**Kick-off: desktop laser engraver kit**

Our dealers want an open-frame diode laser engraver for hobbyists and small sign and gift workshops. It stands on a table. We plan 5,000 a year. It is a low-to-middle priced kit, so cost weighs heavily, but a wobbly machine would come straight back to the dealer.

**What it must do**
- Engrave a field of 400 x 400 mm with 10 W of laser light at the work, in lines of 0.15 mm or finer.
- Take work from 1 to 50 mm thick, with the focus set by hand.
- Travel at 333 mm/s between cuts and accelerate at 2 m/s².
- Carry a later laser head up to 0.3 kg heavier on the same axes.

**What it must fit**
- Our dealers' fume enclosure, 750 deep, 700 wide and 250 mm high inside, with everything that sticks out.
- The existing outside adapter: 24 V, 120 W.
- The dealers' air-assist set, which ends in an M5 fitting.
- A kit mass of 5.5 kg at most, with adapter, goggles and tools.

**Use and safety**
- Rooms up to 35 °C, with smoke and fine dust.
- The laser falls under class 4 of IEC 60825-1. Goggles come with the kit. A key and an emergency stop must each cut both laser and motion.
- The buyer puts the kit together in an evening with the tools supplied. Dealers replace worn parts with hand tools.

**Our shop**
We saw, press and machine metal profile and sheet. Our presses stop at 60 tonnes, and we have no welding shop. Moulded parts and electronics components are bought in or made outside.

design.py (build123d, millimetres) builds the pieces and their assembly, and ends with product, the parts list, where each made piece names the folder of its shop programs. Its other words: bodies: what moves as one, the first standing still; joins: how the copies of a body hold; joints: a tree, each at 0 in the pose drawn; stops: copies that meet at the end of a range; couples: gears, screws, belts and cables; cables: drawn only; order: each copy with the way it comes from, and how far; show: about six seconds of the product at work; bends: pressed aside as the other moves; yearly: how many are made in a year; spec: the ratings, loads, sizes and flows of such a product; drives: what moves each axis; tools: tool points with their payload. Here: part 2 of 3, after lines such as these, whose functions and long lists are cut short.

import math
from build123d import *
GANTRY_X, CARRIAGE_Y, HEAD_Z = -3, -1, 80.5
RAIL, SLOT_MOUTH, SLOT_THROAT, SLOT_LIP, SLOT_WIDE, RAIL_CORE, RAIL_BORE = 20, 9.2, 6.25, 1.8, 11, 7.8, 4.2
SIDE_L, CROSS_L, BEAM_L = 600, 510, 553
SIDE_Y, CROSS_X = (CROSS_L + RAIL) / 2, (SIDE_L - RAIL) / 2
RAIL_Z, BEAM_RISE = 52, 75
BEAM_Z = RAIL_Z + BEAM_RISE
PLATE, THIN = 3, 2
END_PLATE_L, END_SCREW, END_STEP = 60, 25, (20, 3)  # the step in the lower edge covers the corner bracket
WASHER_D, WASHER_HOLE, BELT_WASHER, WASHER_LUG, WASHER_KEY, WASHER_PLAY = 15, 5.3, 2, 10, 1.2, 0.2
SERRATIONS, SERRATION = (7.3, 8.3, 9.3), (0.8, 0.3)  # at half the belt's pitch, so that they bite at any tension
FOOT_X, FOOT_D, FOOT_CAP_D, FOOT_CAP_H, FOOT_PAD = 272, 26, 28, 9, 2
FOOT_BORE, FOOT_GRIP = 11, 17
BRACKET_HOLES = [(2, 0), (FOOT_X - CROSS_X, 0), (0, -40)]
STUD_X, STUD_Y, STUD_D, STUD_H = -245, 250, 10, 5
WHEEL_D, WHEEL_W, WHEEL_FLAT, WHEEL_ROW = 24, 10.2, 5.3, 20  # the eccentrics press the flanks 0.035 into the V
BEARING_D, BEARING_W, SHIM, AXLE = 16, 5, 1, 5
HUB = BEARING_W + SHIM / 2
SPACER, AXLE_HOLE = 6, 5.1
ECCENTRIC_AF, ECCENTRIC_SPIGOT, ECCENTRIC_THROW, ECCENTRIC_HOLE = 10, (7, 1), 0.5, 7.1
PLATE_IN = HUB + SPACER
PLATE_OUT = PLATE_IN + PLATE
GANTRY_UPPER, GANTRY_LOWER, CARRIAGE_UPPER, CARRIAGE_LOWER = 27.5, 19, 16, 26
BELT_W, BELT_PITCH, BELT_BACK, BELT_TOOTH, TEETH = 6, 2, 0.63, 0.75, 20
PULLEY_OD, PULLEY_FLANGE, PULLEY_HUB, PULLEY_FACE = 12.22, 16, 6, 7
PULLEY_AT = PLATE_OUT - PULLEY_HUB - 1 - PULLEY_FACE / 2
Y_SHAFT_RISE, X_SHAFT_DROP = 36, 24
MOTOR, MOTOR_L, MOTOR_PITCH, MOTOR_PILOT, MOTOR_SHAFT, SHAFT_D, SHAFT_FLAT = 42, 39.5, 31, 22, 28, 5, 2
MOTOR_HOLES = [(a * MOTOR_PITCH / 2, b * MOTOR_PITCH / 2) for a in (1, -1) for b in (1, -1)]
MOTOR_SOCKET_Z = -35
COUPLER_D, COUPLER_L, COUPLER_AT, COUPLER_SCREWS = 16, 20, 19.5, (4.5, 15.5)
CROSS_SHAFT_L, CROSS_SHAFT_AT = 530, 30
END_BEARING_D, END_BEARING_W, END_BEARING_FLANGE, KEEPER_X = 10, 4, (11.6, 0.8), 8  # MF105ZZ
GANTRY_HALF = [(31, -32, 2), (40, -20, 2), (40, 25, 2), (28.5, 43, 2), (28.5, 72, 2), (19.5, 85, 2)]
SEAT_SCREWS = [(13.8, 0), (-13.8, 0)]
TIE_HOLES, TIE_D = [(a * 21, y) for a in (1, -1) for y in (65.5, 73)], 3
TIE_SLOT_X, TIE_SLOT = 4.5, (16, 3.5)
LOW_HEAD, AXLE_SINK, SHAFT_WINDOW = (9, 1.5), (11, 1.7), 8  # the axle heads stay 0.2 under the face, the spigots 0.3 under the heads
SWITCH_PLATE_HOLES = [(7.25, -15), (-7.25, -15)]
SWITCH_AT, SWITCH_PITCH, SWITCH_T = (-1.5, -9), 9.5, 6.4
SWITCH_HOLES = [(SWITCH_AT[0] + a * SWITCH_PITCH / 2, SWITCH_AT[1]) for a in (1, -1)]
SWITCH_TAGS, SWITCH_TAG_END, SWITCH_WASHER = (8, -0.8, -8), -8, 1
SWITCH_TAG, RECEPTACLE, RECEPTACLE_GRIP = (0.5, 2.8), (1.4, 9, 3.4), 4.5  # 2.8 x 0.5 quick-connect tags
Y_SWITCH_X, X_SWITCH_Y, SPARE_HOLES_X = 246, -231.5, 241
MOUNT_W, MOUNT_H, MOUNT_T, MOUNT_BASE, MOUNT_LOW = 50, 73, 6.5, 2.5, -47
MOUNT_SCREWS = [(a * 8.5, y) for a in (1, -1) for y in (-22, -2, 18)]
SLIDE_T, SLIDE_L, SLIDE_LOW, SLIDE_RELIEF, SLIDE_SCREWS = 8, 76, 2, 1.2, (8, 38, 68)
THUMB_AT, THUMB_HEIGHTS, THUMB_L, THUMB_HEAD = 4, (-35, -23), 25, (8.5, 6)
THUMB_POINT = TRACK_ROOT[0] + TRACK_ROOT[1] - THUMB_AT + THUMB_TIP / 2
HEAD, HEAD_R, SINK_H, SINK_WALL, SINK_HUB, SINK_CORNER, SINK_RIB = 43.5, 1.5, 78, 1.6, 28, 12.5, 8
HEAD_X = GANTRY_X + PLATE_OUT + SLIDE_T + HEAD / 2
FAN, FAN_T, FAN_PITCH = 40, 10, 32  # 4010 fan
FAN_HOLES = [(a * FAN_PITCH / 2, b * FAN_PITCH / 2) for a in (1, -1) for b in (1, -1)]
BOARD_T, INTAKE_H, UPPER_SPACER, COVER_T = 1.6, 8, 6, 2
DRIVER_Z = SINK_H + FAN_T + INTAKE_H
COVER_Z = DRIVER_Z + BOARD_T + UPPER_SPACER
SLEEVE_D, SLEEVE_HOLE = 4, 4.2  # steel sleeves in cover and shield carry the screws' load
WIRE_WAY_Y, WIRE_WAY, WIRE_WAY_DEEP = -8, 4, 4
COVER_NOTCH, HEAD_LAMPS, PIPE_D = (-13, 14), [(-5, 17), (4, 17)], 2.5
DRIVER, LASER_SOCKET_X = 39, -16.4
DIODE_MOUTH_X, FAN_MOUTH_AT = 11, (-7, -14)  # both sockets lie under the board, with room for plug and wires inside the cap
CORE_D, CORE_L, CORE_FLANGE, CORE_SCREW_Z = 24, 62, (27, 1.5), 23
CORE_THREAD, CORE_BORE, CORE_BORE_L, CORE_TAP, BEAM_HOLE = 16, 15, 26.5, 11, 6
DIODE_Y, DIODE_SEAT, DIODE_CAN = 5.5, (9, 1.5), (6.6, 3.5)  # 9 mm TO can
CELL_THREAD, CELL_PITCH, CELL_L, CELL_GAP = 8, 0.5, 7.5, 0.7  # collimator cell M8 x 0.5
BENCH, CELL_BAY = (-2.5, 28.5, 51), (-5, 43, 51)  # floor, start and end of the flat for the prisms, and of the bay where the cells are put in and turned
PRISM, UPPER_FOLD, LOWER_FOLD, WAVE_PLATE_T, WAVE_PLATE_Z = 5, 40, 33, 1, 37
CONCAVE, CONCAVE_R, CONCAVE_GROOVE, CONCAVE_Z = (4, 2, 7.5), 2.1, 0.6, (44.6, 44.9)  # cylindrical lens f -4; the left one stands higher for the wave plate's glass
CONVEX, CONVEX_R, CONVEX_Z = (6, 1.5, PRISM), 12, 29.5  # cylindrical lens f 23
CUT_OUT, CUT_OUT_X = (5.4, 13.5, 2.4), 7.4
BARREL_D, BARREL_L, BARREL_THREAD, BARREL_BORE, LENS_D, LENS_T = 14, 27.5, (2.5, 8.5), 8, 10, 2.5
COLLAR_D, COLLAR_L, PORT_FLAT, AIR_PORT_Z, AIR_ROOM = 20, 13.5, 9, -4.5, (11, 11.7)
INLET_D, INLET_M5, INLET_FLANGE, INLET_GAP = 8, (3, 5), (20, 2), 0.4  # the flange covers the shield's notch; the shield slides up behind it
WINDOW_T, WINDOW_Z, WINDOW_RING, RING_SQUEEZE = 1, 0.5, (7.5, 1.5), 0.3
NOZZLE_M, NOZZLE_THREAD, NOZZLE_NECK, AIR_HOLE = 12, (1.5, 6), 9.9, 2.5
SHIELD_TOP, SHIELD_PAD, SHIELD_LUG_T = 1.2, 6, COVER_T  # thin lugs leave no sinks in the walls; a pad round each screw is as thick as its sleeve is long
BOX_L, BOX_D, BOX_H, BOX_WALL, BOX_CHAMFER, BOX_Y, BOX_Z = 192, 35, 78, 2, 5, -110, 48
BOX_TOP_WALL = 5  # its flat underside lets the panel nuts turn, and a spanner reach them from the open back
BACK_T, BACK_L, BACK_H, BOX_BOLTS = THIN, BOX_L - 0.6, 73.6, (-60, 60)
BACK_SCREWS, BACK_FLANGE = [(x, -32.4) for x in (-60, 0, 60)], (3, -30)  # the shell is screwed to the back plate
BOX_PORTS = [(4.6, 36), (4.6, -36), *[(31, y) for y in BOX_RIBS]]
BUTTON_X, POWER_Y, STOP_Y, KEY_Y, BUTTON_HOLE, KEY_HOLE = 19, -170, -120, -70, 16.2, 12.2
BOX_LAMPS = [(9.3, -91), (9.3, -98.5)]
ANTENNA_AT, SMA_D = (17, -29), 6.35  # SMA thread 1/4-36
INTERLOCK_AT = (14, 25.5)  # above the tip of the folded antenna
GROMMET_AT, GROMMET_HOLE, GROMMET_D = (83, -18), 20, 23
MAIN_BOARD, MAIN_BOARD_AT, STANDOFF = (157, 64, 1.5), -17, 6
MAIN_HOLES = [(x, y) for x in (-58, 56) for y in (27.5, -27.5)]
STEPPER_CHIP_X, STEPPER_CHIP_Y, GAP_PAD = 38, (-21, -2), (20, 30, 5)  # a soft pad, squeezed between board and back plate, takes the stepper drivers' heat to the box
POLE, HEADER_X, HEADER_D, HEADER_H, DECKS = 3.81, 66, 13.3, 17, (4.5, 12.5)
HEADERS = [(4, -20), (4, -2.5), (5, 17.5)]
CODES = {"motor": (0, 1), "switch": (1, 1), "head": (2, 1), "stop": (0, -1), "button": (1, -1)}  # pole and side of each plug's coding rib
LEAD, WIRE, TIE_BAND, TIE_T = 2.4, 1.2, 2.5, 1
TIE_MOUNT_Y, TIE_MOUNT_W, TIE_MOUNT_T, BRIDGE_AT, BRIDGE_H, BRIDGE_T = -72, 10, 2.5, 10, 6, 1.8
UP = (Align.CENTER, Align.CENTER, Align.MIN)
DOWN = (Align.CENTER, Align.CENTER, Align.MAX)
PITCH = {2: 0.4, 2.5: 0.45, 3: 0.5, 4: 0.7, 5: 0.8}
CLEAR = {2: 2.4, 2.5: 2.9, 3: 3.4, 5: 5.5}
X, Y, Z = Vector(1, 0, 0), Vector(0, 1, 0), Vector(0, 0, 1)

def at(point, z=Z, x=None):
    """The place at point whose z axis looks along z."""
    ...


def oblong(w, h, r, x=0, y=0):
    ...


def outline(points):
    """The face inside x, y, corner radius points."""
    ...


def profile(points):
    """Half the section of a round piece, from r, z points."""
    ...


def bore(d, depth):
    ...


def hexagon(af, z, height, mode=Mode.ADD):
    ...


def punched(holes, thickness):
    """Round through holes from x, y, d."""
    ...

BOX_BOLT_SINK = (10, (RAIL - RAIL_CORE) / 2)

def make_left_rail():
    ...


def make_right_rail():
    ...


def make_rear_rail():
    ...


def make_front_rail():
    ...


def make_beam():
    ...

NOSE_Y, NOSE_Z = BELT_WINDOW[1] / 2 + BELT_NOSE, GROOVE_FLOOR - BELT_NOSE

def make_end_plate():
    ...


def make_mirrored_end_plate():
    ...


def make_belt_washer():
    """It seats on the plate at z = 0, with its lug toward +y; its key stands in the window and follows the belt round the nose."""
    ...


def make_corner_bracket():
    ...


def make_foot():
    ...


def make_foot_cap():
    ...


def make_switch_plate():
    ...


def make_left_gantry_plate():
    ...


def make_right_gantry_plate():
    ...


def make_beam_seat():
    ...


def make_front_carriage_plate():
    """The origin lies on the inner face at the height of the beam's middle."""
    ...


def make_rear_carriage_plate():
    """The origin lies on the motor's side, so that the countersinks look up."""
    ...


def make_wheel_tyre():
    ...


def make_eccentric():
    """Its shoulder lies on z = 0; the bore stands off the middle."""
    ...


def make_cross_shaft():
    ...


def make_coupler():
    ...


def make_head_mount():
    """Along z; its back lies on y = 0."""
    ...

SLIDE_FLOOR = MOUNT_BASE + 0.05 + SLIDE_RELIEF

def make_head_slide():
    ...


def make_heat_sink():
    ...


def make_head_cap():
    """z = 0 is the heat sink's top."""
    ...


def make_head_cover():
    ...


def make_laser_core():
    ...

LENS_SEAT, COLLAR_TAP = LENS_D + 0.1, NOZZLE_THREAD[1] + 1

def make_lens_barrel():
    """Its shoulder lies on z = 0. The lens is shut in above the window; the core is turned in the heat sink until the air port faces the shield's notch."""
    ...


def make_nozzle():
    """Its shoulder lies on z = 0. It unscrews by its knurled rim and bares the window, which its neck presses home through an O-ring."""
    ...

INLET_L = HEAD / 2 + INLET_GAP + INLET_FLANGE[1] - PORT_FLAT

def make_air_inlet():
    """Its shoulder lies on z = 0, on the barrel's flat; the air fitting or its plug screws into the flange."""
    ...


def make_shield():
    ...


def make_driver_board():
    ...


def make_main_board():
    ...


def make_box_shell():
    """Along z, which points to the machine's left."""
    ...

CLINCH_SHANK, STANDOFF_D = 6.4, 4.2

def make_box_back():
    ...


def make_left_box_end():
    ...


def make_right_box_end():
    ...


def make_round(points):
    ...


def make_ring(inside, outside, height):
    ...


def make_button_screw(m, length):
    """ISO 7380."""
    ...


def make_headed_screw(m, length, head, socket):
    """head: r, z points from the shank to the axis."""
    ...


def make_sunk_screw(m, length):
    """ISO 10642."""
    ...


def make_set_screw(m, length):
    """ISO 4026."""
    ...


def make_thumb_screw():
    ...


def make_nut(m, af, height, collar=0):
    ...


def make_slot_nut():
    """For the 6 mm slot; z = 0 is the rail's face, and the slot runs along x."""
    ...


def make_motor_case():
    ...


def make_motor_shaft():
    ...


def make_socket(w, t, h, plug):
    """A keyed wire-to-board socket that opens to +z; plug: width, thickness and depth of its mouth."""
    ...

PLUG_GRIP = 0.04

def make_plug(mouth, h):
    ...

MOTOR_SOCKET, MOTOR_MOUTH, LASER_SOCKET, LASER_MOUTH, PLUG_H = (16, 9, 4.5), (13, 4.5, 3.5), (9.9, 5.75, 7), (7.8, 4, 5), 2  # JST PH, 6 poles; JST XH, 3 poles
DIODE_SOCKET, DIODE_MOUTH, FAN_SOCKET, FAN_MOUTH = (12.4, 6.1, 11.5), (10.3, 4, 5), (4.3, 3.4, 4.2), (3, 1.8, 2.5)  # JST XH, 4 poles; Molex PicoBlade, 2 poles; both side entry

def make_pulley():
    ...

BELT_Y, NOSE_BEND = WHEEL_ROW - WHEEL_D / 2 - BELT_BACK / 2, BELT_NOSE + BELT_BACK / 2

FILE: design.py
def make_belt(corners, radii, floor=None, clamps=0):
    """A GT2 belt along the path, teeth to its right; floor: the height below which it is left off; clamps: the x of the washers' faces, which crush the teeth."""
    with BuildLine() as path:
        FilletPolyline(corners, radius=radii)
    teeth = []
    for edge in path.wire().order_edges():
        count = round(edge.length / BELT_PITCH) if edge.geom_type == GeomType.LINE or edge.radius > 6.5 or math.isclose(edge.radius, NOSE_BEND, rel_tol=0.01) else 0
        for k in range(count):
            spot, along = edge @ ((k + 0.5) / count), edge % ((k + 0.5) / count)
            side, root = along.cross(Z), BELT_BACK / 2
            tip = root + (SERRATION[1] if clamps - WASHER_KEY < abs(spot.X) < clamps and spot.Y < WASHER_LUG else BELT_TOOTH)
            if floor is None or floor + 1.5 < spot.Y < corners[2][1] - 13:
                teeth.append(Face(Wire.make_polygon([spot + along * a + side * b for a, b in ((-0.65, root - 0.1), (-0.3, tip), (0.3, tip), (0.65, root - 0.1))])))
    with BuildPart() as belt:
        with BuildSketch():
            trace(path.line, BELT_BACK)
            add(teeth)
            if floor:
                with Locations((0, floor)):
                    Rectangle(100, 5, align=(Align.CENTER, Align.MAX), mode=Mode.SUBTRACT)
        extrude(amount=BELT_W / 2, both=True)
    return belt.part


def make_belt_run(length, tails):
    """The belt in the slot of a rail, through both clamps, with tails of the given reach and curl."""
    def end(reach, curl):
        low, pinch, rim = NOSE_Y - NOSE_BEND, length / 2 + NOSE_Z + NOSE_BEND, WASHER_LUG + curve
        return [(length / 2 - 22, BELT_Y), (length / 2 - 2, low), (pinch, low), (pinch, rim), (length / 2 + 7, rim), (length / 2 + reach - 3.5, BELT_Y), (length / 2 + reach, BELT_Y + curl)]
    curve = BELT_BACK / 2 + BELT_TOOTH + 0.1
    radii = [6, 6, NOSE_BEND, curve, 4, 3]
    return make_belt([(-x, y) for x, y in reversed(end(*tails[0]))] + end(*tails[1]), radii[::-1] + radii, clamps=length / 2 + PLATE)


def make_belt_loop(wheels, rise):
    wheel, pulley = (WHEEL_D + BELT_BACK) / 2, (PULLEY_OD + BELT_BACK) / 2
    slope = math.atan2(rise - WHEEL_ROW, wheels) + math.asin((wheel + pulley) / math.hypot(wheels, rise - WHEEL_ROW))
    knee = wheels - wheel * math.tan(slope / 2)
    return make_belt([(-wheels - 0.2, BELT_Y), (-knee, BELT_Y), (0, rise + pulley / math.cos(slope)), (knee, BELT_Y), (wheels + 0.2, BELT_Y)], [wheel, pulley, wheel], BELT_Y + BELT_BACK / 2)


def make_switch_case():
    with BuildPart() as case:
        extrude(outline(oblong(19.8, 9.6, 0.5, y=1.9)), SWITCH_T)
        punched([(a * SWITCH_PITCH / 2, 0, 2.6) for a in (1, -1)], SWITCH_T)
        with Locations([(x, -2.9, SWITCH_T / 2) for x in SWITCH_TAGS]):
            Box(SWITCH_TAG[0], -2.9 - SWITCH_TAG_END, SWITCH_TAG[1], align=(Align.CENTER, Align.MAX, Align.CENTER))
    return case.part


def make_receptacle():
    """The tag's end lies at the origin, and the wire leaves toward -y."""
    with BuildPart() as receptacle:
        with Locations((0, RECEPTACLE_GRIP, 0)):
            Box(*RECEPTACLE, align=(Align.CENTER, Align.MAX, Align.CENTER))
        Box(SWITCH_TAG[0] - PLUG_GRIP, RECEPTACLE_GRIP, SWITCH_TAG[1], align=(Align.CENTER, Align.MIN, Align.CENTER), mode=Mode.SUBTRACT)
    return receptacle.part


def make_switch_lever():
    """At the hard stop its hump is pushed in 4.6, and its arm is still 0.3 clear of the case."""
    with BuildPart() as lever:
        with BuildSketch(Plane.XY.offset(1.4)):
            with BuildLine():
                Polyline((9, 6.85), (7, 6.85), (-8.5, 11))
                ThreePointArc((-8.5, 11), (-11.5, 13.4), (-14.5, 11.5))
            trace(line_width=0.3)
        extrude(amount=3.6)
    return lever.part


def make_panel_switch(points, tag_end):
    """z = 0 is the panel's face; two solder tags hang below."""
    with BuildPart() as switch:
        revolve(profile(points), Axis.Z)
        with Locations([(0, a * 3, points[0][1]) for a in (1, -1)]):
            Box(2.8, 0.5, points[0][1] - tag_end, align=DOWN)
    return switch.part


TAG_END = {"stop": -26, "key": -22, "power": -24, "interlock": -15}


def make_antenna():
    """z = 0 is the box's end; the whip is folded up along y."""
    with BuildPart() as antenna:
        revolve(profile([(SMA_D / 2, 2.5), (4.5, 2.5), (4.5, 13), (3.2, 13.5), (3.2, 20), (0, 20), (0, 9), (SMA_D / 2, 9)]), Axis.Z)
        with BuildSketch(Plane.XY.offset(20.5)):
            with BuildLine():
                Polyline((0, 48), (0, -6), (3.4, -6), (4, -5), (4, 12), (3.2, 44.8))
                ThreePointArc((3.2, 44.8), (2.26, 47.06), (0, 48))
            make_face()
        revolve(axis=Axis((0, 0, 20.5), Y))
    return antenna.part


def make_antenna_socket():
    with BuildPart() as socket:
        revolve(profile([(0, -11), (1.5, -11), (1.5, -THIN - 1), (SMA_D / 2, -THIN - 1), (SMA_D / 2, 9), (0, 9)]), Axis.Z)
        hexagon(8, -THIN - 2, 2)
    return socket.part


def pole_places(poles):
    return [(k - (poles - 1) / 2) * POLE for k in range(poles)]


def coding_rib(poles, code, x, z, play=0, mode=Mode.ADD):
    pole, side = CODES[code]
    with Locations((x, pole_places(poles)[pole], z + side * 2.75)):
        Box(7, 1 + play, 1.6 + play, align=(Align.MAX, Align.CENTER, Align.CENTER), mode=mode)


def make_header(poles, *codes):
    """Two decks of a 3.81 mm pluggable terminal block, open to +x, each with a groove for its plug's rib."""
    with BuildPart() as header:
        Box(HEADER_D, poles * POLE + 1.4, HEADER_H, align=(Align.MIN, Align.CENTER, Align.MIN))
        with Locations([(HEADER_D, y, z) for y in pole_places(poles) for z in DECKS]):
            Box(7, 3, 5.5, align=(Align.MAX, Align.CENTER, Align.CENTER), mode=Mode.SUBTRACT)
        for code, z in zip(codes, DECKS):
            coding_rib(poles, code, HEADER_D, z, 0.2, Mode.SUBTRACT)
    return header.part


TERMINAL_PLUG_L = 9


def make_terminal_plug(poles, code):
    with BuildPart() as plug:
        Box(TERMINAL_PLUG_L, poles * POLE + 0.6, 7.6, align=(Align.MIN, Align.CENTER, Align.CENTER))
        with Locations([(0, y, 0) for y in pole_places(poles)]):
            Box(7, 3, 5.5 + PLUG_GRIP, align=(Align.MAX, Align.CENTER, Align.CENTER))
            with Locations((4, 0, 3.8)):
                bore(2.4, 1.5)
        coding_rib(poles, code, 0, 0)
    return plug.part


def make_fan_frame():
    with BuildPart() as frame:
        extrude(outline(oblong(FAN, FAN, 4)), FAN_T)
        Cylinder(19, FAN_T, align=UP, mode=Mode.SUBTRACT)
        punched([(x, y, CLEAR[3]) for x, y in FAN_HOLES], FAN_T)
        Cylinder(10, 1.5, align=UP)
        for angle in (45, 135):
            Box(39, 2, 1.5, rotation=(0, 0, angle), align=UP)
        Cylinder(1.5, 7, align=UP)
    return frame.part


def make_fan_rotor():
    with BuildPart() as rotor:
        revolve(profile([(1.53, 1.6), (10, 1.6), (10, 9.5), (0, 9.5), (0, 7.1), (1.53, 7.1)]), Axis.Z)
        with Locations((0, 0, 5.6)):
            with PolarLocations(13.7, 7):
                Box(8.4, 9, 0.7, rotation=(40, 0, 0))
    return rotor.part


def make_diode():
    """9 mm TO can; the flange's face lies on z = 0, it shines along -z, and its cathode is the pin at +x."""
    with BuildPart() as diode:
        Cylinder((DIODE_SEAT[0] - 0.03) / 2, DIODE_SEAT[1], align=UP)
        Cylinder(DIODE_CAN[0] / 2, DIODE_CAN[1], align=DOWN)
        with Locations((1.27, 0), (-1.27, 0)):
            Cylinder(0.3, 7, align=UP)
    return diode.part


def make_collimator():
    """An aspheric lens of f 4.5 in a threaded cell, drawn as one; z = 0 is the end toward the diode, and a pin key turns it by the slots at the other."""
    with BuildPart() as cell:
        revolve(profile([(0, -0.4), (3, -0.4), (3, 0), (CELL_THREAD / 2, 0), (CELL_THREAD / 2, -CELL_L), (2.75, -CELL_L), (2.75, -2.6), (0, -3.4)]), Axis.Z)
        with Locations((0, 0, -CELL_L)):
            for angle in (0, 90):
                Box(CELL_THREAD + 1, 1, 1.2, rotation=(0, 0, angle), align=UP, mode=Mode.SUBTRACT)
    return cell.part


def make_lens(d, edge, height):
    with BuildPart() as lens:
        with BuildSketch(Plane.XZ):
            with BuildLine():
                Polyline((d / 2, edge), (d / 2, 0), (0, 0), (0, height))
                TangentArc((0, height), (d / 2, edge), tangent=(1, 0))
            make_face()
        revolve(axis=Axis.Z)
    return lens.part


def make_tie(w, h):
    """Closed round w x h, with its lock at +x and its tail cut off."""
    with BuildPart() as tie:
        with BuildSketch():
            RectangleRounded(w + 2 * TIE_T, h + 2 * TIE_T, 0.3 + TIE_T)
            RectangleRounded(w, h, 0.3, mode=Mode.SUBTRACT)
        extrude(amount=TIE_BAND / 2, both=True)
        with Locations(((w + TIE_T) / 2, 0, 0)):
            Box(3.5, 4.5, 4.5, align=(Align.MIN, Align.CENTER, Align.CENTER))
    return tie.part


def make_tie_mount():
    with BuildPart() as mount:
        extrude(outline(oblong(22, TIE_MOUNT_W, 1, x=4.5)), TIE_MOUNT_T)
        punched([(0, 0, 5.2)], TIE_MOUNT_T)
        with Locations((BRIDGE_AT, 0, 0)):
            Box(7, TIE_MOUNT_W, BRIDGE_H, align=UP)
            with Locations((0, 0, BRIDGE_H - BRIDGE_T)):
                Box(3.2, TIE_MOUNT_W, 1.5, align=DOWN, mode=Mode.SUBTRACT)
    return mount.part


def make_light_pipe(d):
    return make_round([(0, -6), (d / 2, -6), (d / 2, 0), (1.6, 0), (1.2, 0.6), (0, 0.6)])


def make_mirror():
    """A right-angle prism that stands on one end; its mirror face runs through the z axis."""
    with BuildPart() as prism:
        extrude(outline([(-PRISM / 2, -PRISM / 2, 0), (PRISM / 2, -PRISM / 2, 0), (PRISM / 2, PRISM / 2, 0)]), PRISM, dir=Z)
    return prism.part


def make_glass(thickness):
    """The half-wave plate or the polarising cube, whose cemented face lies parallel to the third mirror."""
    with BuildPart() as glass:
        Box(PRISM, thickness, PRISM, align=UP)
    return glass.part


def make_concave_lens():
    """It stands on one end; the beam enters by the groove at +y."""
    with BuildPart() as lens:
        Box(*CONCAVE, align=UP)
        with Locations((0, CONCAVE[1] / 2 - CONCAVE_GROOVE + CONCAVE_R)):
            Cylinder(CONCAVE_R, CONCAVE[2], align=UP, mode=Mode.SUBTRACT)
    return lens.part


def make_convex_lens():
    """It stands on one end; the beam leaves by the curved face at -y."""
    with BuildPart() as lens:
        Box(*CONVEX, align=UP)
        with Locations((0, CONVEX_R - CONVEX[1] / 2)):
            Cylinder(CONVEX_R, CONVEX[2], align=UP, mode=Mode.INTERSECT)
    return lens.part


def make_gap_pad():
    """At its free thickness."""
    with BuildPart() as pad:
        Box(*GAP_PAD, align=UP)
    return pad.part


def make_cut_out():
    with BuildPart() as case:
        extrude(outline(oblong(*CUT_OUT[:2], 2)), CUT_OUT[2])
    return case.part


def make_o_ring(inside, cord):
    with BuildPart() as ring:
        Torus((inside + cord) / 2, cord / 2)
    return ring.part


# ======== Places

def spot(place, x=0, y=0, z=0):
    return (place * Pos(x, y, z)).position


CORNERS = [(1, 1), (-1, 1), (-1, -1), (1, -1)]
RAIL_UNDER, RAIL_TOP = RAIL_Z - RAIL / 2, RAIL_Z + RAIL / 2
BRACKETS = [at((a * CROSS_X, b * SIDE_Y, RAIL_UNDER - PLATE * (a == b)), Z * (a * b), X * a) for a, b in CORNERS]
BRACKET_SPOTS = [[Vector(a * (CROSS_X + x), b * (SIDE_Y + y), RAIL_UNDER) for x, y in BRACKET_HOLES] for a, b in CORNERS]
END_PLATES = [at((a * SIDE_L / 2, b * SIDE_Y, RAIL_Z), X * a, Y * a) for a, b in CORNERS]
END_SCREWS = [plate * Pos(-a * b * END_SCREW, 0, 0) for plate, (a, b) in zip(END_PLATES, CORNERS)]
STUDS = [at((STUD_X, b * (SIDE_Y + RAIL / 2), RAIL_Z), Y * b, X) for b in (1, -1)] + [at((GANTRY_X - RAIL / 2, STUD_Y, BEAM_Z), -X, Y)]
TIE_MOUNT = at((CROSS_X, TIE_MOUNT_Y, RAIL_UNDER), -Z, Y)
SLOT_NUTS = [place for spots, end in zip(BRACKET_SPOTS, END_SCREWS) for place in (at(spots[0], -Z, X), at(spots[1], -Z, X), at(spots[2], -Z, Y), end)] + STUDS + [TIE_MOUNT]
SWITCH_PLATES = [at((Y_SWITCH_X, -SIDE_Y, RAIL_TOP), Z, Y), at((GANTRY_X, X_SWITCH_Y, BEAM_Z + RAIL / 2))]
SWITCHES = [plate * Pos(*SWITCH_AT, PLATE) for plate in SWITCH_PLATES]
RECEPTACLES = [switch * Pos(x, SWITCH_TAG_END, SWITCH_T / 2) for switch in SWITCHES for x in SWITCH_TAGS[:2]]

GANTRY_PLATES = [at((GANTRY_X, b * BEAM_L / 2, RAIL_Z), Y * b, -X * b) for b in (1, -1)]
SEATS = [plate * Pos(0, BEAM_RISE, -THIN) for plate in GANTRY_PLATES]
CLAMPS = END_PLATES + [plate * Pos(0, BEAM_RISE, 0) * Rot(0, 0, 180) for plate in GANTRY_PLATES]
FRONT_PLATE = at((GANTRY_X + PLATE_IN, CARRIAGE_Y, BEAM_Z), X, Y)
REAR_PLATE = FRONT_PLATE * Pos(0, 0, -PLATE_IN - PLATE_OUT)


def wheel_places(plate, upper, lower):
    """The middles of four wheels; z looks at the plate, and x away from the plate's middle."""
    return [plate * Pos(a * x, y, -PLATE_IN) * Rot(0, 0, 90 - 90 * a) for x, y in ((upper, WHEEL_ROW), (lower, -WHEEL_ROW)) for a in (1, -1)]


WHEELS = [w for plate in GANTRY_PLATES for w in wheel_places(plate, GANTRY_UPPER, GANTRY_LOWER)] + wheel_places(FRONT_PLATE, CARRIAGE_UPPER, CARRIAGE_LOWER)
FLIP = Rot(180, 0, 0)
AXLE_SIDES = [(k, 1) for k in range(12)] + [(k, -1) for k in range(8, 12)]
SPACER_SIDES, ECCENTRIC_SIDES = [(k, s) for k, s in AXLE_SIDES if k % 4 < 2], [(k, s) for k, s in AXLE_SIDES if k % 4 > 1]

MOTORS = [at((GANTRY_X, -SIDE_Y - PLATE_OUT, RAIL_Z + Y_SHAFT_RISE), Y, -X), REAR_PLATE * Pos(0, -X_SHAFT_DROP, 0)]
END_BEARING = GANTRY_PLATES[0] * Pos(0, Y_SHAFT_RISE, PLATE)
PULLEYS = [MOTORS[0] * Pos(0, 0, PULLEY_AT), END_BEARING * Rot(0, 180, 0) * Pos(0, 0, PULLEY_AT), MOTORS[1] * Pos(0, 0, PULLEY_AT)]
COUPLER = MOTORS[0] * Pos(0, 0, COUPLER_AT)
SET_SCREW_L = 5
SET_SCREWS = [pulley * at(way * (r + SET_SCREW_L) + Z * PULLEY_HUB / 2, way) for pulley in PULLEYS for way, r in ((Y, SHAFT_FLAT), (X, SHAFT_D / 2))]
SET_SCREWS += [COUPLER * at(way * (r + SET_SCREW_L) + Z * z, way) for z in COUPLER_SCREWS for way, r in ((Y, SHAFT_FLAT), (-Y, SHAFT_D / 2))]
MOTOR_SOCKETS = [motor * at((0, MOTOR / 2, MOTOR_SOCKET_Z), Y, X) for motor in MOTORS]

MOUNT = at((GANTRY_X + PLATE_OUT, CARRIAGE_Y, BEAM_Z + MOUNT_LOW), Z, -Y)
SLIDE = at((GANTRY_X + PLATE_OUT, CARRIAGE_Y, HEAD_Z + SLIDE_LOW), Z, -Y)
THUMBS = [MOUNT * at((-THUMB_POINT - THUMB_L, THUMB_AT, z - MOUNT_LOW), -X) for z in THUMB_HEIGHTS]
HEAD_AT = Pos(HEAD_X, CARRIAGE_Y, HEAD_Z)
LASER_SOCKET_AT = HEAD_AT * at((LASER_SOCKET_X, 0, DRIVER_Z + BOARD_T), Z, Y)
DIODE_PLUG_AT = HEAD_AT * at((DIODE_MOUTH_X, WIRE_WAY_Y, DRIVER_Z - DIODE_SOCKET[1] / 2), X, Y)
FAN_PLUG_AT = HEAD_AT * at((*FAN_MOUTH_AT, DRIVER_Z - FAN_SOCKET[1] / 2), -Y, X)
DIODES = [HEAD_AT * Pos(0, b * DIODE_Y, CORE_L - DIODE_SEAT[1]) * Rot(0, 0, 90 - 90 * b) for b in (1, -1)]
BENCH_AT = HEAD_AT * at((BENCH[0], 0, 0), X, Y)
MIRRORS = [BENCH_AT * Pos(y, z) * Rot(0, 0, angle) for y, z, angle in ((DIODE_Y, UPPER_FOLD, 0), (0, UPPER_FOLD, 180), (-DIODE_Y, LOWER_FOLD, -90))]
CONCAVE_LENSES = [BENCH_AT * Pos(b * DIODE_Y, z, CELL_BAY[0] - BENCH[0]) for b, z in zip((1, -1), CONCAVE_Z)]
BARREL_AT = HEAD_AT * Pos(0, 0, -CORE_FLANGE[1])
INLET_AT = BARREL_AT * at((0, -PORT_FLAT, AIR_PORT_Z), -Y)

BOX = at((SIDE_L / 2, BOX_Y, BOX_Z), -Y, X)
BACK = at((SIDE_L / 2, BOX_Y, BOX_Z), X, Y)
BOARD = BACK * Pos(MAIN_BOARD_AT, 0, STANDOFF)
HEADER_PLACES = [BOARD * Pos(HEADER_X, y, BOARD_T) for _, y in HEADERS]
TERMINAL_PLUGS = [header * Pos(HEADER_D, 0, z) for header in HEADER_PLACES for z in DECKS]
BOX_TOP = BOX_Z + BOX_H / 2
POWER, STOP, KEY = [Pos(SIDE_L / 2 + BUTTON_X, y, BOX_TOP) for y in (POWER_Y, STOP_Y, KEY_Y)]
ANTENNA = BOX * Pos(*ANTENNA_AT, -BOX_L / 2 - THIN) * Rot(0, 180, 0)
INTERLOCK = BOX * Pos(*INTERLOCK_AT, -BOX_L / 2 - THIN) * Rot(0, 180, 0)

GANTRY_EDGE, (TIE_X, TIE_Z) = GANTRY_HALF[3][0], TIE_HOLES[0]
TIE_Y, TIE_GRIP = -(BEAM_L + PLATE) / 2, 0.8
FRAME_LOOP = (TIE_MOUNT_W + 0.2, BRIDGE_T + 2 * LEAD + 0.1)
GANTRY_LOOP = (GANTRY_EDGE + 4 * LEAD - TIE_X - TIE_GRIP, 2 * LEAD)
CARRIAGE_LOOP = (PLATE + LEAD + 0.1, 2 * TIE_SLOT_X - TIE_SLOT[1] + 0.2)
FRAME_TIE = at(spot(TIE_MOUNT, BRIDGE_AT, 0, BRIDGE_H + 2 * LEAD - FRAME_LOOP[1] / 2), Y, -X)
GANTRY_TIE = at((GANTRY_X - TIE_X - TIE_GRIP - GANTRY_LOOP[0] / 2, TIE_Y, RAIL_Z + TIE_Z), Z, -X)
CARRIAGE_TIE = at(spot(REAR_PLATE, 0, WHEEL_ROW, CARRIAGE_LOOP[0] / 2 - LEAD), Z, -X)

if __name__ == "__main__":
    button = {(m, length): make_button_screw(m, length) for m, length in ((5, 8), (5, 10), (5, 14), (5, 18), (5, 25), (3, 4), (3, 6), (3, 8), (3, 35), (2.5, 5), (2.5, 6), (2.5, 10))}
    sunk = {(m, length): make_sunk_screw(m, length) for m, length in ((3, 6), (3, 10), (2, 6))}
    end_plate, bracket, foot, foot_cap, slot_nut, switch_plate = make_end_plate(), make_corner_bracket(), make_foot(), make_foot_cap(), make_slot_nut(), make_switch_plate()
    tyre, eccentric, seat, pulley, set_screw = make_wheel_tyre(), make_eccentric(), make_beam_seat(), make_pulley(), make_set_screw(3, SET_SCREW_L)
    inner_ring, outer_ring, shim, spacer = make_ring(AXLE, 8.5, BEARING_W), make_ring(8.52, BEARING_D, BEARING_W), make_ring(AXLE + 0.1, 8, SHIM), make_ring(AXLE + 0.2, 8, SPACER)
    lock_nut, washer, stud, thumb_screw = make_nut(5, 8, 5, 1.6), make_belt_washer(), make_ring(5.2, STUD_D, STUD_H), make_thumb_screw()
    low_screw = make_headed_screw(5, 35, [(2.5, 0), (LOW_HEAD[0] / 2, 0), (LOW_HEAD[0] / 2, LOW_HEAD[1]), (0, LOW_HEAD[1])], 3)
    motor_case, motor_shaft, motor_socket, motor_plug = make_motor_case(), make_motor_shaft(), make_socket(*MOTOR_SOCKET, MOTOR_MOUTH), make_plug(MOTOR_MOUTH, PLUG_H)
    flange_d, flange_t = END_BEARING_FLANGE
    end_outer = make_round([(3.53, flange_t - END_BEARING_W), (END_BEARING_D / 2, flange_t - END_BEARING_W), (END_BEARING_D / 2, 0), (flange_d / 2, 0), (flange_d / 2, flange_t), (3.53, flange_t)])
    y_run, y_loop = make_belt_run(SIDE_L, ((20, 7), (16, 6))), make_belt_loop(GANTRY_UPPER, Y_SHAFT_RISE)
    switch_case, switch_lever, diode, collimator = make_switch_case(), make_switch_lever(), make_diode(), make_collimator()
    sleeve, upper_spacer, standoff = make_ring(3.1, SLEEVE_D, COVER_T), make_ring(3.2, 5, UPPER_SPACER), make_ring(3, STANDOFF_D, STANDOFF)
    clinch_nut = make_round([(2.5, -0.9), (CLINCH_SHANK / 2, -0.9), (CLINCH_SHANK / 2, 0), (4.35, 0), (4.35, 2), (2.5, 2)])
    head_pipe, box_pipe = make_light_pipe(PIPE_D - 0.1), make_light_pipe(PIPE_D + 0.04)
    grommet = make_round([(8, -2), (GROMMET_D / 2, -2), (GROMMET_D / 2, 0), (GROMMET_HOLE / 2, 0), (GROMMET_HOLE / 2, BACK_T), (GROMMET_D / 2, BACK_T), (GROMMET_D / 2, BACK_T + 2), (8, BACK_T + 2)])
    stop_body = make_panel_switch([(0, -21), (7.2, -21), (7.2, -10), (8, -10), (8, 0), (9, 0), (9, 8), (0, 8)], TAG_END["stop"])
    stop_head = make_round([(0, 8), (9, 8), (11.75, 9.5), (11.75, 12.5), (10.5, 14), (5.5, 14), (5, 13.4), (4.5, 14), (0, 14)])
    key_switch = make_panel_switch([(0, -17), (5.2, -17), (5.2, -12), (6, -12), (6, 0), (7, 0), (7, 3.5), (6, 6), (3.8, 6), (3.8, 3), (2.6, 3), (2.6, 5.6), (0, 5.6)], TAG_END["key"])
    power_button = make_panel_switch([(0, -19), (7.2, -19), (7.2, -14), (8, -14), (8, 0), (9, 0), (9, 1), (8, 2), (6.6, 2), (6.6, 1), (6.2, 1), (6.2, 2), (0, 2)], TAG_END["power"])
    interlock_socket = make_panel_switch([(0, -10), (6, -10), (6, 0), (7, 0), (7, 2), (4, 2), (4, -6), (0, -6)], TAG_END["interlock"])
    interlock_plug = make_round([(0, -7), (4 + PLUG_GRIP / 2, -7), (4 + PLUG_GRIP / 2, 0), (5.5, 0), (5.5, 12), (0, 12)])
    panel_nut, terminal_plug, axle_washer, switch_washer = make_nut(16, 19, 3), make_terminal_plug(4, "motor"), make_ring(5.3, 9, 1), make_ring(2.7, 5, SWITCH_WASHER)
    mirrored_end_plate, receptacle, fold_mirror, concave_lens = make_mirrored_end_plate(), make_receptacle(), make_mirror(), make_concave_lens()
    port_plug, window = make_headed_screw(5, 3, [(2.5, 0), (4, 0), (4, 3), (0, 3)], 2.5), make_round([(0, -WINDOW_T), (LENS_D / 2, -WINDOW_T), (LENS_D / 2, 0), (0, 0)])

    assembly = Compound(children=[
        at((0, SIDE_Y, RAIL_Z), X, Y) * make_right_rail(),  # Right rail-1
        at((0, -SIDE_Y, RAIL_Z), X, Y) * make_left_rail(),  # Left rail-1
        at((-CROSS_X, 0, RAIL_Z), -Y, X) * make_rear_rail(),  # Rear rail-1
        at((CROSS_X, 0, RAIL_Z), -Y, X) * make_front_rail(),  # Front rail-1
        *[place * slot_nut for place in SLOT_NUTS],  # Slot nut
        *[place * bracket for place in BRACKETS],  # Corner bracket
        *[at(spots[k] - Z * PLATE, -Z) * button[5, 8] for spots in BRACKET_SPOTS for k in (0, 2)],  # Bracket screw
        *[Pos(a * FOOT_X, b * SIDE_Y, FOOT_PAD) * foot for a, b in CORNERS],  # Foot
        *[at(spots[1] - Z * (PLATE + FOOT_GRIP), -Z) * button[5, 25] for spots in BRACKET_SPOTS],  # Foot screw
        *[Pos(a * FOOT_X, b * SIDE_Y, 0) * foot_cap for a, b in CORNERS],  # Foot cap
        *[place * end_plate for place in END_PLATES[1::2]],  # End plate
        *[place * mirrored_end_plate for place in END_PLATES[::2]],  # Mirrored end plate
        *[place * Pos(0, 0, PLATE) * button[5, 8] for place in END_SCREWS],  # End plate screw
        *[place * Pos(0, 0, PLATE) * washer for place in CLAMPS],  # Belt washer
        *[place * Pos(0, 0, PLATE + BELT_WASHER) * button[5, 14] for place in CLAMPS],  # Belt screw
        *[place * stud for place in STUDS],  # Stop stud
        *[place * Pos(0, 0, STUD_H) * button[5, 10] for place in STUDS],  # Stud screw
        *[place * switch_plate for place in SWITCH_PLATES],  # Switch plate
        *[place * Pos(x, y, PLATE) * button[2.5, 6] for place in SWITCH_PLATES for x, y in SWITCH_PLATE_HOLES],  # Switch plate screw
        *[place * switch_case for place in SWITCHES],  # Home switch
        *[place * switch_lever for place in SWITCHES],  # Home switch lever
        *[place * Pos(x, y, PLATE + SWITCH_T) * switch_washer for place in SWITCH_PLATES for x, y in SWITCH_HOLES],  # Switch washer
        *[place * Pos(x, y, PLATE + SWITCH_T + SWITCH_WASHER) * button[2.5, 10] for place in SWITCH_PLATES for x, y in SWITCH_HOLES],  # Switch screw
        *[place * receptacle for place in RECEPTACLES],  # Switch receptacle
        *[at((0, b * SIDE_Y, RAIL_Z), -Y, X) * y_run for b in (1, -1)],  # Y belt
        *[at((GANTRY_X, b * SIDE_Y, RAIL_Z), -Y, X) * y_loop for b in (1, -1)],  # Y belt loop
        at((GANTRY_X, 0, BEAM_Z), -X, Y) * make_belt_run(BEAM_L, ((18, 6), (16, 6))),  # X belt-1
        at((GANTRY_X, CARRIAGE_Y, BEAM_Z), -X, Y) * make_belt_loop(CARRIAGE_LOWER, X_SHAFT_DROP),  # X belt loop-1

        at((GANTRY_X, 0, BEAM_Z), Y, -X) * make_beam(),  # Beam-1
        GANTRY_PLATES[0] * make_right_gantry_plate(),  # Right gantry plate-1
        GANTRY_PLATES[1] * make_left_gantry_plate(),  # Left gantry plate-1
        *[place * seat for place in SEATS],  # Beam seat
        *[place * Pos(x, y, 0) * FLIP * button[2.5, 5] for place in SEATS for x, y in SEAT_SCREWS],  # Seat screw
        *[place * tyre for place in WHEELS],  # Wheel tyre
        *[place * Pos(0, 0, z) * inner_ring for place in WHEELS for z in (SHIM / 2, -HUB)],  # Wheel bearing inner ring
        *[place * Pos(0, 0, z) * outer_ring for place in WHEELS for z in (SHIM / 2, -HUB)],  # Wheel bearing outer ring
        *[place * Pos(0, 0, -SHIM / 2) * shim for place in WHEELS],  # Wheel shim
        *[WHEELS[k] * Pos(0, 0, HUB if s > 0 else -PLATE_IN) * spacer for k, s in SPACER_SIDES],  # Wheel spacer
        *[WHEELS[k] * at((ECCENTRIC_THROW, 0, s * PLATE_IN), -Z * s, -Y * s) * eccentric for k, s in ECCENTRIC_SIDES],  # Eccentric
        *[place * Pos(0, 0, PLATE_OUT) * button[5, 25] for place in WHEELS[:8]],  # Gantry axle
        *[place * Pos(0, 0, PLATE_OUT - AXLE_SINK[1]) * low_screw for place in WHEELS[8:]],  # Carriage axle
        *[place * at((0, 0, -PLATE_OUT), -Z) * axle_washer for place in WHEELS[8:]],  # Axle washer
        *[place * at((0, 0, -HUB if k < 8 else -PLATE_OUT - 1), -Z, Y) * lock_nut for k, place in enumerate(WHEELS)],  # Lock nut
        *[place * motor_case for place in MOTORS],  # Motor
        *[place * motor_shaft for place in MOTORS],  # Motor shaft
        *[place * motor_socket for place in MOTOR_SOCKETS],  # Motor socket

        *[place * Pos(0, 0, MOTOR_SOCKET[2]) * motor_plug for place in MOTOR_SOCKETS],  # Motor plug
        *[MOTORS[0] * Pos(x, y, PLATE) * button[3, 6] for x, y in MOTOR_HOLES],  # Y motor screw
        *[MOTORS[1] * Pos(x, y, PLATE) * sunk[3, 6] for x, y in MOTOR_HOLES],  # X motor screw
        *[place * pulley for place in PULLEYS],  # Pulley
        *[place * set_screw for place in SET_SCREWS],  # Set screw
        COUPLER * make_coupler(),  # Coupler-1
        MOTORS[0] * Pos(0, 0, CROSS_SHAFT_AT) * make_cross_shaft(),  # Cross shaft-1
        END_BEARING * end_outer,  # End bearing outer ring-1
        END_BEARING * Pos(0, 0, flange_t - END_BEARING_W) * make_ring(SHAFT_D, 7, END_BEARING_W),  # End bearing inner ring-1
        *[END_BEARING * Pos(a * KEEPER_X, 0, flange_t) * button[3, 4] for a in (1, -1)],  # Bearing screw

        FRONT_PLATE * make_front_carriage_plate(),  # Front carriage plate-1
        REAR_PLATE * make_rear_carriage_plate(),  # Rear carriage plate-1
        MOUNT * make_head_mount(),  # Head mount-1
        *[FRONT_PLATE * Pos(x, y, PLATE + MOUNT_BASE) * sunk[3, 6] for x, y in MOUNT_SCREWS],  # Mount screw
        *[place * thumb_screw for place in THUMBS],  # Thumb screw

        SLIDE * make_head_slide(),  # Head slide-1
        *[SLIDE * at((0, SLIDE_FLOOR, z), -Y) * sunk[3, 10] for z in SLIDE_SCREWS],  # Slide screw
        HEAD_AT * make_heat_sink(),  # Heat sink-1
        HEAD_AT * make_laser_core(),  # Laser core-1
        HEAD_AT * at((-CORE_D / 2 - 8, 0, CORE_SCREW_Z), -X) * make_set_screw(4, 8),  # Core screw-1
        *[place * diode for place in DIODES],  # Laser diode
        *[place * Pos(0, 0, -DIODE_CAN[1] - CELL_GAP) * collimator for place in DIODES],  # Collimator
        *[place * fold_mirror for place in MIRRORS],  # Steering mirror
        BENCH_AT * Pos(-DIODE_Y, WAVE_PLATE_Z) * make_glass(WAVE_PLATE_T),  # Wave plate-1
        BENCH_AT * Pos(0, LOWER_FOLD) * make_glass(PRISM),  # Combining prism-1
        *[place * concave_lens for place in CONCAVE_LENSES],  # Concave lens
        BENCH_AT * Pos(0, CONVEX_Z) * make_convex_lens(),  # Convex lens-1
        HEAD_AT * Pos(CUT_OUT_X, 0, CORE_L) * make_cut_out(),  # Thermal cut-out-1
        BARREL_AT * make_lens_barrel(),  # Lens barrel-1
        BARREL_AT * Pos(0, 0, BARREL_L - LENS_T) * make_lens(LENS_D, 2, LENS_T),  # Focus lens-1
        BARREL_AT * Pos(0, 0, WINDOW_Z) * window,  # Window-1
        BARREL_AT * Pos(0, 0, WINDOW_Z - WINDOW_T - (WINDOW_RING[1] - RING_SQUEEZE) / 2) * make_o_ring(*WINDOW_RING),  # Window ring-1
        BARREL_AT * Pos(0, 0, -COLLAR_L) * make_nozzle(),  # Nozzle-1
        INLET_AT * make_air_inlet(),  # Air inlet-1
        INLET_AT * Pos(0, 0, INLET_L) * port_plug,  # Air port plug-1
        HEAD_AT * make_shield(),  # Shield-1
        *[HEAD_AT * Pos(x, y, z) * sleeve for z in (-SHIELD_LUG_T, COVER_Z) for x, y in FAN_HOLES],  # Screw sleeve
        *[HEAD_AT * at((x, y, -SHIELD_LUG_T), -Z) * button[3, 8] for x, y in FAN_HOLES],  # Shield screw
        HEAD_AT * Pos(0, 0, SINK_H) * make_fan_frame(),  # Fan frame-1
        HEAD_AT * Pos(0, 0, SINK_H) * make_fan_rotor(),  # Fan rotor-1
        HEAD_AT * Pos(0, 0, SINK_H) * make_head_cap(),  # Head cap-1
        HEAD_AT * Pos(0, 0, DRIVER_Z) * make_driver_board(),  # Driver board-1
        *[HEAD_AT * Pos(x, y, DRIVER_Z + BOARD_T) * upper_spacer for x, y in FAN_HOLES],  # Upper spacer
        LASER_SOCKET_AT * make_socket(*LASER_SOCKET, LASER_MOUTH),  # Laser socket-1
        LASER_SOCKET_AT * Pos(0, 0, LASER_SOCKET[2]) * make_plug(LASER_MOUTH, PLUG_H),  # Laser plug-1
        DIODE_PLUG_AT * Pos(0, 0, -DIODE_SOCKET[2]) * make_socket(*DIODE_SOCKET, DIODE_MOUTH),  # Diode socket-1
        DIODE_PLUG_AT * make_plug(DIODE_MOUTH, PLUG_H),  # Diode plug-1
        FAN_PLUG_AT * Pos(0, 0, -FAN_SOCKET[2]) * make_socket(*FAN_SOCKET, FAN_MOUTH),  # Fan socket-1
        FAN_PLUG_AT * make_plug(FAN_MOUTH, PLUG_H),  # Fan plug-1
        HEAD_AT * Pos(0, 0, COVER_Z) * make_head_cover(),  # Head cover-1
        *[HEAD_AT * Pos(x, y, COVER_Z + COVER_T) * button[3, 35] for x, y in FAN_HOLES],  # Cover screw
        *[HEAD_AT * Pos(x, y, COVER_Z + COVER_T) * head_pipe for x, y in HEAD_LAMPS],  # Head light pipe

        BOX * make_box_shell(),  # Box shell-1
        BACK * make_box_back(),  # Box back-1
        BOX * Pos(0, 0, BOX_L / 2) * make_left_box_end(),  # Left box end-1
        BOX * Pos(0, 0, -BOX_L / 2 - THIN) * make_right_box_end(),  # Right box end-1
        *[BOX * at((x, y, a * (BOX_L / 2 + THIN)), Z * a) * sunk[2, 6] for a in (1, -1) for x, y in BOX_PORTS],  # Box end screw
        *[BACK * at((x, y, 0), -Z) * button[2.5, 5] for x, y in BACK_SCREWS],  # Back screw
        *[BACK * Pos(x, RAIL_Z - BOX_Z, BACK_T) * clinch_nut for x in BOX_BOLTS],  # Clinch nut
        *[BACK * at((x, RAIL_Z - BOX_Z, BOX_BOLT_SINK[1] - RAIL), -Z) * button[5, 18] for x in BOX_BOLTS],  # Box screw
        *[BOARD * Pos(x, y, -STANDOFF) * standoff for x, y in MAIN_HOLES],  # Standoff
        BOARD * Pos(STEPPER_CHIP_X, sum(STEPPER_CHIP_Y) / 2, BACK_T - STANDOFF) * make_gap_pad(),  # Thermal pad-1
        BOARD * make_main_board(),  # Main board-1
        *[BOARD * Pos(x, y, BOARD_T) * button[3, 6] for x, y in MAIN_HOLES],  # Board screw
        HEADER_PLACES[0] * make_header(4, "motor", "motor"),  # Terminal header-1
        HEADER_PLACES[1] * make_header(4, "switch", "head"),  # Signal header-1
        HEADER_PLACES[2] * make_header(5, "stop", "button"),  # Panel header-1
        *[place * terminal_plug for place in TERMINAL_PLUGS[:2]],  # Terminal plug
        TERMINAL_PLUGS[2] * make_terminal_plug(4, "switch"),  # Switch lead plug-1
        TERMINAL_PLUGS[3] * make_terminal_plug(4, "head"),  # Head lead plug-1
        TERMINAL_PLUGS[4] * make_terminal_plug(5, "stop"),  # Panel plug-1
        TERMINAL_PLUGS[5] * make_terminal_plug(5, "button"),  # Button lead plug-1
        BACK * Pos(*GROMMET_AT, 0) * grommet,  # Grommet-1
        POWER * power_button,  # Power button-1
        STOP * stop_body,  # Stop switch-1
        STOP * stop_head,  # Stop mushroom-1
        KEY * key_switch,  # Key switch-1
        *[place * Pos(0, 0, -BOX_TOP_WALL - 3) * Rot(0, 0, 30) * panel_nut for place in (POWER, STOP)],  # Button nut
        KEY * Pos(0, 0, -BOX_TOP_WALL - 3) * make_nut(12, 14, 3),  # Key switch nut-1
        *[Pos(SIDE_L / 2 + x, y, BOX_TOP) * box_pipe for x, y in BOX_LAMPS],  # Box light pipe
        ANTENNA * make_antenna_socket(),  # Antenna socket-1
        ANTENNA * make_nut(SMA_D, 9.5, 2.3),  # Antenna nut-1
        ANTENNA * make_antenna(),  # Antenna-1
        INTERLOCK * interlock_socket,  # Interlock socket-1
        INTERLOCK * Pos(0, 0, -THIN - 3) * make_nut(12, 14, 3),  # Interlock nut-1
        INTERLOCK * Pos(0, 0, 2) * interlock_plug,  # Interlock plug-1

        TIE_MOUNT * make_tie_mount(),  # Tie mount-1
        TIE_MOUNT * Pos(0, 0, TIE_MOUNT_T) * button[5, 8],  # Tie mount screw-1
        FRAME_TIE * make_tie(*FRAME_LOOP),  # Frame tie-1
        GANTRY_TIE * make_tie(*GANTRY_LOOP),  # Gantry tie-1
        CARRIAGE_TIE * make_tie(*CARRIAGE_LOOP),  # Carriage tie-1
    ])


# ======== Product

def copies(name, *numbers):
    return [f"{name}-{k}" for k in numbers]


def every(name, count):
    return copies(name, *range(1, count + 1))


def made(name, material, finish, **more):
    return {name: {"folder": name.lower().replace(" ", "_"), "material": material, "finish": finish, **more}}


def bought(name, sold_as, material=None, finish=None, grams=None, **more):
    facts = {"material": material, "finish": finish, "grams": grams}
    return {name: {"bought": sold_as, **{k: v for k, v in facts.items() if v}, **more}}


def screw(name, sold_as, finish="black steel"):
    return bought(name, sold_as, finish=finish)


def thread(d, start, end, male=False, pitch=None):
    return {"male": male, "d": d, "pitch": pitch or PITCH[d], "from": list(start), "to": list(end)}


EXTRUDED, SHEET = "aluminium 6063-T6", "aluminium 5052-H32"
BLACK, RED, GREY, POWDER_GREY = "#2c2d30 anodised", "#e0242a anodised", "#38393c anodised", "#38393c paint"
STEPPER = "NEMA 17 stepper motor 42 x 39.5, D shaft 5 x 28, 1.7 A, 0.42 N m"
Y_BELT, X_BELT = "timing belt GT2, 6 wide, open, 700 long", "timing belt GT2, 6 wide, open, 630 long"
MICROSWITCH, END_BALLS, BLOWER = "subminiature microswitch with lever, 20 x 10, 5 A", "flanged ball bearing MF105ZZ, 5 x 10 x 4", "axial fan 40 x 40 x 10, 24 V 2 W"
MUSHROOM, TIE, TERMINAL = "emergency stop button 16 mm, twist release, 1 NC, 24 V 5 A", "cable tie 100 x 2.5", "keyed terminal plug 3.81 mm, 8 A"

PIECES = {
    **made("Right rail", EXTRUDED, BLACK), **made("Left rail", EXTRUDED, BLACK), **made("Rear rail", EXTRUDED, BLACK), **made("Front rail", EXTRUDED, BLACK), **made("Beam", EXTRUDED, BLACK),
    **made("Corner bracket", "steel DC01", "blackened steel"), **made("Foot", "aluminium 6061-T6", BLACK), **made("Foot cap", "rubber NBR", "black rubber"),
    **made("End plate", SHEET, RED), **made("Mirrored end plate", SHEET, RED), **made("Belt washer", "sintered steel", "blackened steel"),
    **made("Switch plate", SHEET, RED), **made("Right gantry plate", SHEET, RED), **made("Left gantry plate", SHEET, RED), **made("Beam seat", SHEET, RED),
    **made("Front carriage plate", SHEET, RED), **made("Rear carriage plate", SHEET, RED),
    **made("Wheel tyre", "acetal (POM)", "black plastic"), **made("Eccentric", "cold-heading steel C10C", "blackened steel"),
    **made("Coupler", "aluminium 6061-T6", "aluminium"), **made("Cross shaft", "stainless steel 304", "ground steel"),
    **made("Head mount", EXTRUDED, GREY), **made("Head slide", EXTRUDED, GREY), **made("Heat sink", EXTRUDED, GREY), **made("Head cap", EXTRUDED, GREY),
    **made("Laser core", "brass C360", "brass", threads=[thread(CORE_THREAD, (0, 0, -CORE_FLANGE[1]), (0, 0, CORE_TAP - CORE_FLANGE[1]), pitch=1),
                                                         *[thread(CELL_THREAD, (0, y, CORE_L - DIODE_SEAT[1]), (0, y, CELL_BAY[2]), pitch=CELL_PITCH) for y in (DIODE_Y, -DIODE_Y)]]),
    **made("Lens barrel", "aluminium 6061-T6", BLACK, threads=[thread(CORE_THREAD, (0, 0, BARREL_THREAD[0]), (0, 0, BARREL_THREAD[1]), True, 1), thread(NOZZLE_M, (0, 0, -COLLAR_L), (0, 0, COLLAR_TAP - COLLAR_L), pitch=1)]),
    **made("Nozzle", "aluminium 6061-T6", BLACK, threads=[thread(NOZZLE_M, (0, 0, NOZZLE_THREAD[0]), (0, 0, NOZZLE_THREAD[1]), True, 1)]),
    **made("Air inlet", "aluminium 6061-T6", BLACK, threads=[thread(5, (0, 0, 0), (0, 0, -INLET_M5[0]), True)]),
    **made("Shield", "PC", "#cf2233 translucent plastic"), **made("Head cover", "acrylic", "#3c1014 plastic"), **made("Driver board", "FR4", "black plastic"),
    **made("Box shell", EXTRUDED, GREY), **made("Box back", "steel DC01", POWDER_GREY), **made("Left box end", "steel DC01", POWDER_GREY), **made("Right box end", "steel DC01", POWDER_GREY),
    **made("Main board", "FR4", "blue plastic"),

    **screw("Bracket screw", "ISO7380 M5x8"), **screw("Foot screw", "ISO7380 M5x25"), **screw("End plate screw", "ISO7380 M5x8"), **screw("Belt screw", "ISO7380 M5x14"),
    **screw("Stud screw", "ISO7380 M5x10"), **screw("Switch plate screw", "ISO7380 M2.5x6"), **screw("Seat screw", "ISO7380 M2.5x5"),
    **screw("Gantry axle", "ISO7380 M5x25"), **screw("Y motor screw", "ISO7380 M3x6"), **screw("X motor screw", "ISO10642 M3x6"), **screw("Set screw", "ISO4026 M3x5"),
    **screw("Bearing screw", "ISO7380 M3x4"), **screw("Mount screw", "ISO10642 M3x6"), **screw("Slide screw", "ISO10642 M3x10"), **screw("Core screw", "ISO4026 M4x8"),
    **screw("Shield screw", "ISO7380 M3x8"), **screw("Cover screw", "ISO7380 M3x35", "stainless steel"), **screw("Box end screw", "ISO10642 M2x6"), **screw("Box screw", "ISO7380 M5x18"),
    **screw("Back screw", "ISO7380 M2.5x5"),
    **screw("Board screw", "ISO7380 M3x6", "zinc steel"), **bought("Clinch nut", "CLINCH M5"), **bought("Standoff", "STANDOFF M3x6"),
    **bought("Carriage axle", "low head socket screw M5 x 35, head 9 x 1.5", "steel", "black steel", threads=[thread(5, (0, 0, 0), (0, 0, -35), True)]),
    **screw("Switch screw", "ISO7380 M2.5x10"), **screw("Tie mount screw", "ISO7380 M5x8"), **bought("Switch washer", "nylon washer M2.5, 5 x 1", "PA6", "black plastic"),
    **bought("Tie mount", "screw-on cable tie mount for M5, 22 x 10", "PA6", "black plastic"),
    **bought("Frame tie", TIE, "PA6", "black plastic", flexible=True), **bought("Gantry tie", TIE, "PA6", "black plastic", flexible=True), **bought("Carriage tie", TIE, "PA6", "black plastic", flexible=True),
    **bought("Thumb screw", "knurled thumb screw M3 x 25, cone point, head 8.5 x 6", "steel", "black steel", threads=[thread(3, (0, 0, 0), (0, 0, -THUMB_L), True)]),
    **bought("Lock nut", "nylon-insert lock nut DIN 985 M5", "steel", "black steel", threads=[thread(5, (0, 0, 0), (0, 0, 5))]),
    **bought("Slot nut", "sliding slot nut M5 for 6 mm slot", "steel", "black steel", threads=[thread(5, (0, 0, -1.4), (0, 0, -5.4))]),
    **bought("Stop stud", "aluminium spacer 5.2 x 10 x 5", "aluminium", BLACK),
    **bought("Axle washer", "small washer ISO 7092 M5, 9 x 1", "steel", "black steel"),
    **bought("Wheel spacer", "aluminium spacer 5.2 x 8 x 6", "aluminium", BLACK), **bought("Wheel shim", "shim ring 5 x 8 x 1", "steel", "steel"),
    **bought("Screw sleeve", "compression limiter M3, 3.1 x 4 x 2", "steel", "zinc steel"), **bought("Upper spacer", "aluminium spacer 3.2 x 5 x 6", "aluminium", "aluminium"),
    **bought("Wheel bearing inner ring", "BEARING 625"), **bought("Wheel bearing outer ring", "BEARING 625"),
    **bought("End bearing outer ring", END_BALLS, "bearing steel 100Cr6", "steel", 1), **bought("End bearing inner ring", END_BALLS, "bearing steel 100Cr6", "steel", 0.4),
    **bought("Y belt", Y_BELT, "rubber", "black rubber", 4.8, flexible=True), **bought("Y belt loop", Y_BELT, "rubber", "black rubber", 0.5, flexible=True),
    **bought("X belt", X_BELT, "rubber", "black rubber", 4.4, flexible=True), **bought("X belt loop", X_BELT, "rubber", "black rubber", 0.3, flexible=True),
    **bought("Pulley", "GT2 pulley with short hub, 20 teeth, 16 x 15, for a 5 mm shaft", "aluminium 6061", BLACK, 5.5, threads=[thread(3, w * SHAFT_D / 2 + Z * PULLEY_HUB / 2, w * PULLEY_FLANGE / 2 + Z * PULLEY_HUB / 2) for w in (X, Y)]),
    **bought("Motor", STEPPER, "laminated steel", "#45464a paint", 272, threads=[thread(3, (x, y, 0), (x, y, -5)) for x, y in MOTOR_HOLES]),
    **bought("Motor shaft", STEPPER, "stainless steel 303", "ground steel", 10), **bought("Motor socket", STEPPER, "PA6", "#77787a plastic", 0.6),
    **bought("Motor plug", "keyed plug JST PH, 6 poles, 2 A", "PA6", "#77787a plastic", 0.3),
    **bought("Home switch", MICROSWITCH, "pbt", "#303134 plastic", 1.6), **bought("Home switch lever", MICROSWITCH, "stainless steel 301", "stainless steel", 0.2, flexible=True),
    **bought("Switch receptacle", "quick-connect receptacle 2.8 x 0.5, sleeved", "brass", "black plastic", 0.2),
    **bought("Laser diode", "laser diode 455 nm 5.5 W, 9 mm TO can, 4.3 V 3 A", "copper", "gold", 1.2),
    **bought("Collimator", "aspheric collimating lens f 4.5 in a cell M8 x 0.5", "brass", "clear", 1.6, threads=[thread(CELL_THREAD, (0, 0, 0), (0, 0, -CELL_L), True, CELL_PITCH)]),
    **bought("Steering mirror", "right-angle prism mirror 5 mm, 455 nm", "glass", "chrome"), **bought("Wave plate", "half-wave plate 5 x 5 x 1, 455 nm", "glass", "clear"),
    **bought("Combining prism", "polarising beam combiner cube 5 mm, 455 nm", "glass", "clear"), **bought("Focus lens", "singlet lens 10 mm, plano-convex, f 55 mm", "glass", "clear"),
    **bought("Concave lens", "plano-concave cylindrical lens 4 x 7.5, f -4, coated for 455 nm", "glass", "clear"), **bought("Convex lens", "plano-convex cylindrical lens 6 x 5, f 23, coated for 455 nm", "glass", "clear"),
    **bought("Window", "protective window 10 x 1, coated for 455 nm", "glass", "clear"), **bought("Window ring", "ORING 7.5x1.5", "rubber FKM", "black rubber"),
    **bought("Air port plug", "blanking plug M5 with seal, head 8 x 3", "brass", "black nickel", threads=[thread(5, (0, 0, 0), (0, 0, -3), True)]),
    **bought("Thermal cut-out", "bimetal thermal cut-out 65 C, 1 NC, 13.5 x 5.4 x 2.4, 24 V 1 A", "pbt", "white plastic", 0.5),
    **bought("Diode socket", "keyed board socket JST XH, 4 poles, side entry, 3 A", "PA6", "white plastic", 0.6), **bought("Diode plug", "keyed plug JST XH, 4 poles, 3 A", "PA6", "white plastic", 0.4),
    **bought("Fan socket", "keyed board socket PicoBlade, 2 poles, side entry, 1 A", "PA6", "white plastic", 0.1), **bought("Fan plug", "keyed plug PicoBlade, 2 poles, 1 A", "PA6", "white plastic", 0.1),
    **bought("Fan frame", BLOWER, "pbt", "black plastic", 10), **bought("Fan rotor", BLOWER, "pbt", "black plastic", 4),
    **bought("Laser socket", "keyed board socket JST XH, 3 poles, 3 A", "PA6", "#4a4a4c plastic", 0.4), **bought("Laser plug", "keyed plug JST XH, 3 poles, 3 A", "PA6", "#4a4a4c plastic", 0.3),
